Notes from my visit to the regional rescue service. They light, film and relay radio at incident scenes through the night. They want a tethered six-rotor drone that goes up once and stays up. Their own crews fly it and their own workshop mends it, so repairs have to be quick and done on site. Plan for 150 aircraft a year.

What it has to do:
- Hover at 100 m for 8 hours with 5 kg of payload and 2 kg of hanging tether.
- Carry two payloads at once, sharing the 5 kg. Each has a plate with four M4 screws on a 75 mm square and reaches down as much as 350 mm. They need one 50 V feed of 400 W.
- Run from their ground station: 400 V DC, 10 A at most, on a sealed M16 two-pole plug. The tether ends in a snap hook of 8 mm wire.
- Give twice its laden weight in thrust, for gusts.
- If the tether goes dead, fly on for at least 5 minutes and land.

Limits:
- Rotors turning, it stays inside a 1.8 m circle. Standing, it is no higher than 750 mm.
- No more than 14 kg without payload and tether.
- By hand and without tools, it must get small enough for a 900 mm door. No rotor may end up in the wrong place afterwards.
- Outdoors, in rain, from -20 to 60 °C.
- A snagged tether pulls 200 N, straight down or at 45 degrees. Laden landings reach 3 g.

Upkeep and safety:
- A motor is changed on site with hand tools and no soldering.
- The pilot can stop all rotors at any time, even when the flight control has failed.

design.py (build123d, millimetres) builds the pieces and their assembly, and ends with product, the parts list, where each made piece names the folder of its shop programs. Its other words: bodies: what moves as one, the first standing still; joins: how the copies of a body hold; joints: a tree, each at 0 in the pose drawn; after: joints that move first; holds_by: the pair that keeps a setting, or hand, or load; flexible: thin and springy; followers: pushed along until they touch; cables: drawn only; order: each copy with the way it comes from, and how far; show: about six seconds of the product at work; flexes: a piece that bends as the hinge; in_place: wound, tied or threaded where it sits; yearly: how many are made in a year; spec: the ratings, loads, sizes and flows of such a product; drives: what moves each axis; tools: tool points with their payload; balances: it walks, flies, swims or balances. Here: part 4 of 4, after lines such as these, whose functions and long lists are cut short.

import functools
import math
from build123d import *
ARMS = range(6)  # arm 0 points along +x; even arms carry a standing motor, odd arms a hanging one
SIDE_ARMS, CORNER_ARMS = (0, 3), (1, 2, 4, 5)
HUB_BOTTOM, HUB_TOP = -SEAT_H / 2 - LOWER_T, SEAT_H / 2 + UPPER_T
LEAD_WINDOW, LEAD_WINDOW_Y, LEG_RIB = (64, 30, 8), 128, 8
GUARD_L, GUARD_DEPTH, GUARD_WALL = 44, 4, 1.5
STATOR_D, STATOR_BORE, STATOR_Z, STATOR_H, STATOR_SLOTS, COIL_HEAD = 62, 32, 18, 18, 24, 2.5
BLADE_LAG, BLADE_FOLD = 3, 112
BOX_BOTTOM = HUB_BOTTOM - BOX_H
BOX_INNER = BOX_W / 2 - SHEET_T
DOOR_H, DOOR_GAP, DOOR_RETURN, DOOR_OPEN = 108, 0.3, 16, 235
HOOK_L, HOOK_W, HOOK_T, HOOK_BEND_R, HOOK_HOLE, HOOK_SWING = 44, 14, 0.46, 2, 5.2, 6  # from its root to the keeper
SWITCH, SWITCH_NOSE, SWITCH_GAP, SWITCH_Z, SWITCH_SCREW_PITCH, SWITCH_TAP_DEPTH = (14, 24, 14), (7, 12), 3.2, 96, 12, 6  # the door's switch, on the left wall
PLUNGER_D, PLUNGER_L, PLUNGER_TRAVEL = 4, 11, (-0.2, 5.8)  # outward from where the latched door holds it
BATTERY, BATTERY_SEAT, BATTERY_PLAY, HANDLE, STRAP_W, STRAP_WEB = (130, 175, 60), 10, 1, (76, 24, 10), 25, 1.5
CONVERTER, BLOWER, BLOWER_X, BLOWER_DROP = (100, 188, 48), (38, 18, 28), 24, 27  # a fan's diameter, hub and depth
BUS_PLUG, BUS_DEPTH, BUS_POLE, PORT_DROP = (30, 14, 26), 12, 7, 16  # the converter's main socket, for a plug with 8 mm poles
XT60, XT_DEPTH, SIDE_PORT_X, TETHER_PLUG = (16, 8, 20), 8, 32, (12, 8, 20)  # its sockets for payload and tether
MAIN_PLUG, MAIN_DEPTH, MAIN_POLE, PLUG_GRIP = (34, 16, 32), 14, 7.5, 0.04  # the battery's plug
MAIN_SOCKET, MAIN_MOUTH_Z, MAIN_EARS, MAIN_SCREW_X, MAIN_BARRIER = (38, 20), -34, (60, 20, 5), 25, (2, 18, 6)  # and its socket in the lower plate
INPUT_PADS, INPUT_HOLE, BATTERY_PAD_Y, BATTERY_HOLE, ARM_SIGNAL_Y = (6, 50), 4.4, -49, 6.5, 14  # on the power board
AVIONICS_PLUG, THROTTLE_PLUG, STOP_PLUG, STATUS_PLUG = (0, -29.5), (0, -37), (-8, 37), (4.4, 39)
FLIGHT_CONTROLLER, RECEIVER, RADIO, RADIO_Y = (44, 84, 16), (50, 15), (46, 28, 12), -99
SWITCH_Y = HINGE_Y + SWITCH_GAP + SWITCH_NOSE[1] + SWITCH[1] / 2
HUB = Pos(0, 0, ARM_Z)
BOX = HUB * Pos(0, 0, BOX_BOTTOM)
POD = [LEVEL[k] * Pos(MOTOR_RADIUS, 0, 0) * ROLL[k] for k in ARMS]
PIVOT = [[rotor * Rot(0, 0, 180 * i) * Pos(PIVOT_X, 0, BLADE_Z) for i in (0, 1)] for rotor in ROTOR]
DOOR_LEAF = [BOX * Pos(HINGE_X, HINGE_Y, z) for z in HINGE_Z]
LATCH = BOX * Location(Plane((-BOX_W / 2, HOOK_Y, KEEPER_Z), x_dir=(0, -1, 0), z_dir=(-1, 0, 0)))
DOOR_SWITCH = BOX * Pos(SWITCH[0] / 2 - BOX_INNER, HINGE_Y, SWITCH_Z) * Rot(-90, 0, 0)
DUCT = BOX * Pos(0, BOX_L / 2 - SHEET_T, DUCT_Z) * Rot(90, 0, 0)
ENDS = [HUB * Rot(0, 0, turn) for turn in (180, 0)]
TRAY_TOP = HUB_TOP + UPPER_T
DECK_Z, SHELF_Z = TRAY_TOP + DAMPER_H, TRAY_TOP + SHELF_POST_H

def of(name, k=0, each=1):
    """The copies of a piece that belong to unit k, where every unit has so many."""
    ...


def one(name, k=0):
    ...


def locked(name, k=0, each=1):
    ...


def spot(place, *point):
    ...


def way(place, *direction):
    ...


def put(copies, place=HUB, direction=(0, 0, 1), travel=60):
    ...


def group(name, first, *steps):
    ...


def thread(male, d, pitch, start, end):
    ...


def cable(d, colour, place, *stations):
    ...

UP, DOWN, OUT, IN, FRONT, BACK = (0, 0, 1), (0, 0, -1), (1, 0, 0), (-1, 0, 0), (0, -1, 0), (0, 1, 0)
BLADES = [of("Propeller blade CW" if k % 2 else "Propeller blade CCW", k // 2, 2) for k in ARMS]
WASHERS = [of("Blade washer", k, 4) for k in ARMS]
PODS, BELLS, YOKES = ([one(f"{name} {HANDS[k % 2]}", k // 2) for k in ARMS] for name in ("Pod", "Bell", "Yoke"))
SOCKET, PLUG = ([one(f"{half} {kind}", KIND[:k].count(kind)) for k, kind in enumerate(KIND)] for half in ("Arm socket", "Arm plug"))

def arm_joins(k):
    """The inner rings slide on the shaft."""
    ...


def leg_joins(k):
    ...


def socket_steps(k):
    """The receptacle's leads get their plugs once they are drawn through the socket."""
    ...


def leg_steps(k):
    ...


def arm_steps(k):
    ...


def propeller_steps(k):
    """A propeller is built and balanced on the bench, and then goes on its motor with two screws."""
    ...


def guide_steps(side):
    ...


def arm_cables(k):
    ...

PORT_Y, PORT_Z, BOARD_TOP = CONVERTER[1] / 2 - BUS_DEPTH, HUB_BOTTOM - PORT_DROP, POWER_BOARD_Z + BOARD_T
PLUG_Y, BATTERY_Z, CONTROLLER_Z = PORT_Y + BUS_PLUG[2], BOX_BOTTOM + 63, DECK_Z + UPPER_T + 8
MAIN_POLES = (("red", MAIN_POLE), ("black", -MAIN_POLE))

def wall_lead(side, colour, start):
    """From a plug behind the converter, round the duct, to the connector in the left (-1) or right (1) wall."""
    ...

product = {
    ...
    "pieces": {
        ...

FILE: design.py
        "Skirt nut": {"bought": "knurled broaching nut M3 for laminate", "material": "stainless steel 303", "finish": "stainless steel", "grams": 0.3,
                      "threads": [thread(False, 3, 0.5, (0, 0, 1.5), (0, 0, -1.5))]},
        "Payload nut": {"bought": "CLINCH M4"},
        "Pin clip": {"bought": "DIN6799 3.2"},
        **{name: {"bought": "CLINCH M3"} for name in ("Bracket nut", "Wall nut", "Hook nut")},
        **{name: {"bought": "ISO10511 M3"} for name in ("Damper nut", "Guide nut", "Duct nut")},
        "Guide screw": {"bought": "ISO7380 M3x8", "finish": "stainless steel"},
        "Duct screw": {"bought": "ISO7380 M3x10", "finish": "stainless steel"},
        **{name: {"bought": size, "finish": "blackened steel"} for name, size in (
            ("Lamp screw, nylon patch", "ISO4762 M2.5x6"), ("Tee screw", "ISO4762 M3x14"), ("Tee washer", "ISO7089 M3"), ("Tee nut", "ISO10511 M3"))},
        **{name + ", thread lock": {"bought": size, "finish": "stainless steel"} for name, size in (
            ("Lower plate screw", "ISO10642 M3x8"), ("Upper plate screw", "ISO7380 M3x8"), ("Deck screw", "ISO7380 M3x6"), ("Shelf screw", "ISO7380 M3x8"),
            ("Board screw", "ISO7380 M3x6"), ("Tray screw", "ISO7380 M3x8"), ("Canopy screw", "ISO7380 M3x6"), ("Socket screw", "ISO7380 M4x10"), ("Clamp screw", "ISO4762 M3x12"),
            ("Pin screw", "ISO7380 M3x6"), ("Controller screw", "ISO7380 M3x6"), ("Motor screw", "ISO4762 M3x25"), ("Retainer screw", "ISO7380 M4x8"),
            ("Yoke screw", "ISO4762 M4x16"), ("Leg socket screw", "ISO4762 M3x40"), ("Leg clamp screw", "ISO4762 M4x14"), ("Hanger screw", "ISO7380 M3x10"),
            ("Door screw", "ISO7380 M3x5"), ("Hinge screw", "ISO7380 M3x5"), ("Keeper screw", "ISO7380 M3x6"), ("Eye screw", "ISO7380 M6x12"),
            ("Wall screw", "ISO7380 M3x6"), ("Hook screw", "ISO7380 M3x5"), ("Battery socket screw", "ISO7380 M3x8"), ("Skirt screw", "ISO7380 M3x8"),
            ("Cap pin screw", "ISO7380 M3x5"), ("Post screw", "ISO4762 M3x14"), ("Link screw", "ISO7380 M5x8"), ("Switch screw", "ISO7380 M3x6"))},
    },
    "bodies": {
        "frame": ["Lower plate-1"],
        **{f"rotor {k + 1}": [*(one(name, k) for name in ("Shaft", "Flux ring", "Motor magnet ring", "Shim", "Preload washer", "Retainer", "Hub strap")), BELLS[k], YOKES[k],
                              *WASHERS[k], *of("Blade disc spring", k, 4), *of("Bearing inner ring", k, 2),
                              *locked("Retainer screw", k), *locked("Yoke screw", k, 2), *locked("Pivot screw", k, 2)] for k in ARMS},
        **{f"blade {k + 1}{side}": [blade, bush] for k in ARMS for side, blade, bush in zip("ab", BLADES[k], of("Blade bush", k, 2))},
        "door": ["Door-1", "Keeper-1", *of("Hinge leaf", 0, 2), *locked("Door screw", 0, 4), *locked("Keeper screw")],
        "hook": ["Hook-1"],
        "plunger": ["Door switch plunger-1"],
    },
    "joins": [
        *(join for k in ARMS for join in arm_joins(k)), *leg_joins(0), *leg_joins(1),
        *([one("Bracket tape", k), piece, "glue"] for k in (0, 1) for piece in ("Canopy-1", one("Canopy bracket", k))),
        *([stay, one("Skirt", k), "glue"] for k in (0, 1) for stay in of("Skirt stay", k, 3)),
        *([one("Collar", i), SOCKET[k], "press"] for i, k in enumerate(CORNER_ARMS)),
        *([nut, one("Canopy bracket", k), "press"] for k in (0, 1) for nut in of("Bracket nut", k, 2)), *([nut, "Lower plate-1", "press"] for nut in of("Skirt nut", 0, 6)),
        *([nut, "Box-1", "press"] for nut in of("Payload nut", 0, 8) + of("Hook nut", 0, 2)), *([nut, "Rear wall-1", "press"] for nut in of("Wall nut", 0, 4)),
        # The avionics sit on double-sided tape, which is not drawn
        ["Flight controller-1", "Deck-1", "glue"], ["Satellite receiver-1", "Antenna shelf-1", "glue"], *([one(unit), "Upper plate-1", "glue"] for unit in ("Radio", "Stop receiver")),
        *([guard, "Lower plate-1", "glue"] for guard in of("Edge guard", 0, 2)), *([one("Battery pad", k), one("Battery guide", k), "glue"] for k in (0, 1)),
        ["Duct seal-1", "Exhaust duct-1", "glue"], *([terminal, "Power board-1", "solder"] for terminal in of("Battery terminal", 0, 2)),
        # The plugs are held by their sprung contacts, and pulled by hand
        ["Power plug-1", "Tether converter-1", "press"], ["Payload plug-1", "Tether converter-1", "press"], ["Battery plug-1", "Battery socket-1", "press"],
        ["Battery strap-1", "Battery guide-1", "tie"],  # closed by hook and loop
    ],
    "joints": [
        *({"name": f"rotor {k + 1}", "type": "hinge", "on": "frame", "moves": f"rotor {k + 1}", "at": spot(POD[k], 0, 0, STATOR_Z), "axis": way(POD[k], *UP)} for k in ARMS),
        *({"name": f"fold {k + 1}{side}", "type": "hinge", "on": f"rotor {k + 1}", "moves": f"blade {k + 1}{side}", "at": spot(PIVOT[k][i], 0, 0, 0), "axis": way(POD[k], *UP),
           "range": [-BLADE_FOLD - lag, BLADE_FOLD - lag], "holds_by": [WASHERS[k][2 * i + 1], of("Blade bush", k, 2)[i]]}
          for k in ARMS for i, (side, lag) in enumerate((("a", BLADE_LAG), ("b", -BLADE_LAG)))),
        {"name": "hook", "type": "hinge", "on": "frame", "moves": "hook", "at": spot(LATCH, 0, 0, 0), "axis": way(LATCH, *FRONT), "range": [0, HOOK_SWING], "flexes": "Hook-1"},
        {"name": "door", "type": "hinge", "on": "frame", "moves": "door", "at": spot(DOOR_LEAF[0], 0, 0, 0), "axis": list(UP), "range": [0, DOOR_OPEN], "after": {"hook": HOOK_SWING}},
        {"name": "door switch", "type": "slide", "on": "frame", "moves": "plunger", "at": spot(DOOR_SWITCH, 0, 0, 0), "axis": list(FRONT), "range": list(PLUNGER_TRAVEL)},
    ],
    "followers": [{"joint": "door switch", "between": ["Door switch plunger-1", "Door-1"], "toward": 1}],
    "drives": [{"joint": f"rotor {k + 1}", "by": [one("Motor stator", k), one("Motor magnet ring", k)], "rated": 1.5, "peak": 3.5, "speed": 39000} for k in ARMS],
    "tools": [{"on": "Box-1", "at": spot(BOX, 0, 0, 0), "payload_kg": 7}],  # 5 kg shared between the two stations, and 2 kg of tether hanging between them

    # Tether, 400 V DC 9 A, held to 10 A by the converter's input limit: ground station, sealed inlet in the left wall, twin lead, sealed plug, converter. The station's switch cuts it.
    # The 400 V float, and are double-insulated up to the converter's fuse and transformer, so the airframe takes no earth.
    # Main rail, 50 V, on the power board, with two feeds side by side. Converter, limited to 70 A: 110 A plug, 8 AWG pair. Battery, 250 A lasting: 200 A plug, two screwed links.
    # The battery adds what climb and gusts ask (100 A in all at rated torque, 330 A for 10 s at peak, which warms its leads by 35 C), takes the braking current,
    # and lands the aircraft if the tether fails. A gauge on the power board counts its charge and reports it on the status lead; at 85 % the flight controller calls the aircraft down.
    # Each motor, 55 A peak: 60 A fuse and XT60 on the power board, 12 AWG pair, arm connector, 12 AWG pair, speed controller with shunt and 61 A trip,
    # three bullet contacts that mate as the motor is set on its pod. No brake, no encoder.
    # Each white lead has three cores, for throttle and telemetry, run, and ground: power board, arm connector, speed controller. Each lamp, 12 V: twin lead from its speed controller.
    # Stop: the pilot's stop button has a radio link of its own. A speed controller's gate supply and lamp are on only while its run core is live, and the six cores are fed
    # from the main rail through the stop receiver's relay, past the flight controller and all software. The relay opens at every power-up and on the button, and latches;
    # an unplugged receiver or an open core means stop. The flight controller reads the run line and the receiver's rail on the status lead, and neither arms nor stays up without both.
    # Door: only the latched door holds its switch shut, and one that hasn't clicked is pushed ajar by it. Twin lead to the flight controller's safety input, which arms no motor while it is open.
    # Avionics rails, 3 x 5 V 1 A, each from a fuse and step-down of its own on the power board: flight controller and satellite receiver; radio; stop receiver.
    # Payload, 50 V: the converter's second outlet, limited to 10 A, XT60, twin lead, outlet in the right wall. It dies with the tether, which leaves the battery to the landing.
    # The converter runs its own fans.
    # In the pods the soldered leads are staked, their holes sealed and the lamp housing bedded with silicone that is not drawn
    # Leads of several cores are drawn as one, and only the plugs that carry power are pieces
    "cables": [
        *(lead for k in ARMS for lead in arm_cables(k)),
        *(cable(6.5, colour, HUB, ((x, PORT_Y, PORT_Z), BACK), ((x, PLUG_Y, PORT_Z), BACK), ((x, PLUG_Y + 21, PORT_Z + 21), UP), ((x, PLUG_Y, PORT_Z + 42), FRONT),
                ((x, INPUT_PADS[1] + 20, BOARD_TOP + 10), FRONT), ((math.copysign(INPUT_PADS[0], x), INPUT_PADS[1], BOARD_TOP + 2.5), (0, -1, -0.9)))
          for colour, x in (("red", BUS_POLE), ("black", -BUS_POLE))),
        *(cable(8.5, colour, HUB, ((x, -BATTERY[1] / 2, BATTERY_Z), FRONT), ((x, -LEAD_WINDOW_Y, MAIN_MOUTH_Z + MAIN_DEPTH - MAIN_PLUG[2]), UP)) for colour, x in MAIN_POLES),
        wall_lead(-1, "orange", CONVERTER[1] / 2 + TETHER_PLUG[2]), wall_lead(1, "grey", CONVERTER[1] / 2 - XT_DEPTH + XT60[2]),
        cable(2, "green", HUB, ((SWITCH[0] / 2 - BOX_INNER, SWITCH_Y + SWITCH[1] / 2, BOX_BOTTOM + SWITCH_Z), BACK), ((-62, -88, HUB_BOTTOM), UP), ((-55, -98, -7), (0.6, -0.8, 0)),
              ((-36, -117, -6), (0.8, -0.6, 0)), ((-27, -122, HUB_TOP), UP), ((-27, RADIO_Y, DECK_Z + 4), (0, 1, 0.2)), ((-15, -FLIGHT_CONTROLLER[1] / 2, CONTROLLER_Z + 5), BACK)),
        *(cable(3, colour, HUB, ((*plug, BOARD_TOP + 3), UP), ((x, -52, HUB_TOP), FRONT), ((x, -63, DECK_Z - 1), UP), ((x, -FLIGHT_CONTROLLER[1] / 2, CONTROLLER_Z), BACK))
          for colour, plug, x in (("red", AVIONICS_PLUG, 7), ("white", THROTTLE_PLUG, -7))),
        cable(3, "black", HUB, ((0, FLIGHT_CONTROLLER[1] / 2, CONTROLLER_Z), BACK), ((0, 58, CONTROLLER_Z + 18), UP), ((0, RECEIVER[0] / 2, SHELF_Z + 7), FRONT)),
        cable(3, "black", HUB, ((-15, -FLIGHT_CONTROLLER[1] / 2, CONTROLLER_Z), FRONT), ((-15, RADIO_Y + RADIO[1] / 2, HUB_TOP + 7), FRONT)),
        cable(2, "red", HUB, ((AVIONICS_PLUG[0] + 2.5, AVIONICS_PLUG[1], BOARD_TOP + 3), UP), ((13, -58, TRAY_TOP + 2), (0, -1, 0.4)), ((13, RADIO_Y + RADIO[1] / 2, HUB_TOP + 8), FRONT)),
        cable(2, "white", HUB, ((*STATUS_PLUG, BOARD_TOP + 3), UP), ((9, 52, HUB_TOP), BACK), ((9, 62, DECK_Z), UP), ((9, FLIGHT_CONTROLLER[1] / 2, CONTROLLER_Z), FRONT)),
        cable(3, "yellow", HUB, ((*STOP_PLUG, BOARD_TOP + 3), UP), ((STOP_PLUG[0], 58, TRAY_TOP + 2), (0, 1, 0.4)), ((STOP_PLUG[0], -RADIO_Y - RADIO[1] / 2, HUB_TOP + 8), BACK)),
    ],
    "order": [
        {"put": ["Lower plate-1"]}, put(of("Skirt nut", 0, 6), HUB, UP, 15),
        *({"put": [guard], "path": [[0, side * 2 * GUARD_DEPTH, 0], [0, 0, 20]]} for guard, side in zip(of("Edge guard", 0, 2), (1, -1))),
        put(of("Side seat", 0, 2) + of("Corner seat", 0, 4) + of("Board post", 0, 4) + of("Hub standoff", 3, 4)), put(locked("Lower plate screw", 0, 28), HUB, DOWN, 15),
        put("Battery socket-1"), put(locked("Battery socket screw", 0, 2), HUB, DOWN, 30),
        *(step for k in ARMS for step in socket_steps(k)),
        group("upper plate", "Upper plate-1", put(of("Hub standoff", 0, 12), HUB, DOWN, 15), put(locked("Upper plate screw", 0, 32)[20:]), put(["Radio-1", "Stop receiver-1"])),
        put("@upper plate"), put(locked("Upper plate screw", 0, 20)), *leg_steps(0), *leg_steps(1),
        group("power board", "Power board-1", put(of("Battery terminal", 0, 2), HUB, UP, 15)), put("@power board"), put(locked("Board screw", 0, 4)),
        {"put": of("Battery link", 0, 2), "path": [[0, 0, 1], [0, -150, 0]]}, put(locked("Link screw", 0, 4), HUB, UP, 40),
        group("avionics", "Tray-1", put(of("Damper", 0, 4) + of("Shelf standoff", 0, 4)), put(of("Damper nut", 0, 4) + locked("Shelf screw", 0, 4), HUB, DOWN, 15),
              put("Deck-1"), put(locked("Deck screw", 0, 4)), put("Flight controller-1"), put("Antenna shelf-1"), put(locked("Shelf screw", 1, 4)), put("Satellite receiver-1")),
        put("@avionics"), put(locked("Tray screw", 0, 4)),
        put("Tether converter-1", HUB, DOWN), put(locked("Hanger screw", 2, 4), HUB, DOWN), put("Power plug-1", HUB, BACK, BUS_DEPTH + 4),
        group("box", "Box-1", put(of("Payload nut", 0, 8), HUB, UP, 140), put(of("Hook nut", 0, 2), HUB, OUT, 15),
              put("Tether eye-1", HUB, DOWN, 30), put("Eye bar-1", HUB, UP, 140), put(locked("Eye screw"), HUB, UP, 140),
              put("Tether inlet-1", HUB, IN, 30), put("Inlet nut-1", HUB, OUT, 20), put("Payload outlet-1", HUB, OUT, 30), put("Inlet nut-2", HUB, IN, 20),
              put(of("Hinge leaf", 1, 2), HUB, FRONT, 30), put(locked("Hinge screw", 0, 4), HUB, OUT, 15), *guide_steps(0), *guide_steps(1),
              put(["Door switch-1", "Door switch plunger-1"], HUB, FRONT, 50), put(locked("Switch screw", 0, 2), HUB, IN, 15)),
        put("@box", HUB, DOWN, 60), put(locked("Hanger screw", 0, 4), HUB, DOWN, 20), put(["Tether plug-1", "Payload plug-1"], HUB, BACK, 60),
        put("Lintel-1", HUB, FRONT, 50), put("Battery-1", HUB, FRONT, 240), {"put": ["Battery strap-1"], "in_place": "threaded"},
        {"put": ["Battery plug-1"], "path": [[0, 0, -22], [0, -60, 0]]},
        group("rear wall", "Rear wall-1", put(of("Wall nut", 0, 2), HUB, OUT, 15), put(of("Wall nut", 1, 2), HUB, IN, 15), put("Exhaust duct-1", HUB, FRONT, 30),
              put(of("Duct screw", 0, 2), HUB, BACK, 15), put(of("Duct nut", 0, 2), HUB, FRONT, 55), put("Duct seal-1", HUB, FRONT, 10)), put("@rear wall", HUB, BACK, 60),
        put(locked("Wall screw", 0, 2), HUB, IN, 15), put(locked("Wall screw", 1, 2), HUB, OUT, 15), put(locked("Hanger screw", 1, 4), HUB, DOWN, 20),
        group("door", "Door-1", put("Keeper-1", HUB, IN, 15), put(locked("Keeper screw"), HUB, OUT, 15),
              put(of("Hinge leaf", 0, 2), HUB, BACK, 20), put(locked("Door screw", 0, 4), HUB, FRONT, 15)),
        put("@door", HUB, FRONT, 40), put("Hinge pin-1", HUB, DOWN, 115), put(of("Pin clip", 0, 2), HUB, (1, -1, 0), 10),
        put("Hook-1", HUB, IN, 10), put(locked("Hook screw", 0, 2), HUB, IN, 15),
        *(step for k in ARMS for step in arm_steps(k)),
        *(group(f"skirt {k + 1}", one("Skirt", k), put(of("Skirt stay", k, 3), HUB, DOWN, 30)) for k in (0, 1)), put(["@skirt 1", "@skirt 2"], HUB, DOWN, 50),
        put(locked("Skirt screw", 0, 6), HUB, DOWN, 25),
        *(group(f"bracket {k + 1}", one("Canopy bracket", k), put(of("Bracket nut", k, 2), HUB, UP, 30), put(one("Bracket tape", k), ENDS[k], BACK, 10)) for k in (0, 1)),
        group("lid", "Canopy-1", put(["@bracket 1", "@bracket 2"], HUB, DOWN, 60)), put("@lid", HUB, UP, 140), put(locked("Canopy screw", 0, 4), HUB, DOWN, 30),
        *(step for k in ARMS for step in propeller_steps(k)),
    ],
    "show": [
        {"move": {"hook": HOOK_SWING, **{f"fold {k + 1}{side}": lag for k in ARMS for side, lag in (("a", -BLADE_LAG), ("b", BLADE_LAG))}}, "seconds": 0.4},
        {"move": {"door": 120}, "seconds": 0.7}, {"move": {"door": 0}, "seconds": 0.7}, {"move": {"hook": 0}, "seconds": 0.3}, {"light": True, "seconds": 0.2},
        {"move": {f"rotor {k + 1}": 360 for k in ARMS}, "seconds": 1.2, "steady": True},
        {"move": {f"rotor {k + 1}": 2520 for k in ARMS}, "seconds": 3, "steady": True},
    ],
    # and a laden landing at 3 g adds 440 N to the weight.
    "spec": {"grams": 11140, "volts": 50, "watts": 3500, "use": "outdoor", "celsius": [-20, 60],
             "flows": [{"of": "air", "bar": 0.003, "in": spot(HUB, BLOWER_X + (BLOWER[0] + BLOWER[1]) / 4, 3 - CONVERTER[1] / 2, HUB_BOTTOM - BLOWER_DROP), "out": spot(DUCT, 0, 0, 3), "bore": 4}],
             "loads": [{"on": "Bell CCW-1", "newtons": 120, "way": list(UP)}, {"on": "Bell CW-1", "newtons": 120, "way": list(UP)},
                       *({"on": "Tether eye-1", "newtons": 200, "way": pull} for pull in (list(DOWN), [0.7, 0, -0.7])), {"on": "Lower plate-1", "newtons": 440, "way": list(DOWN)}]},
}
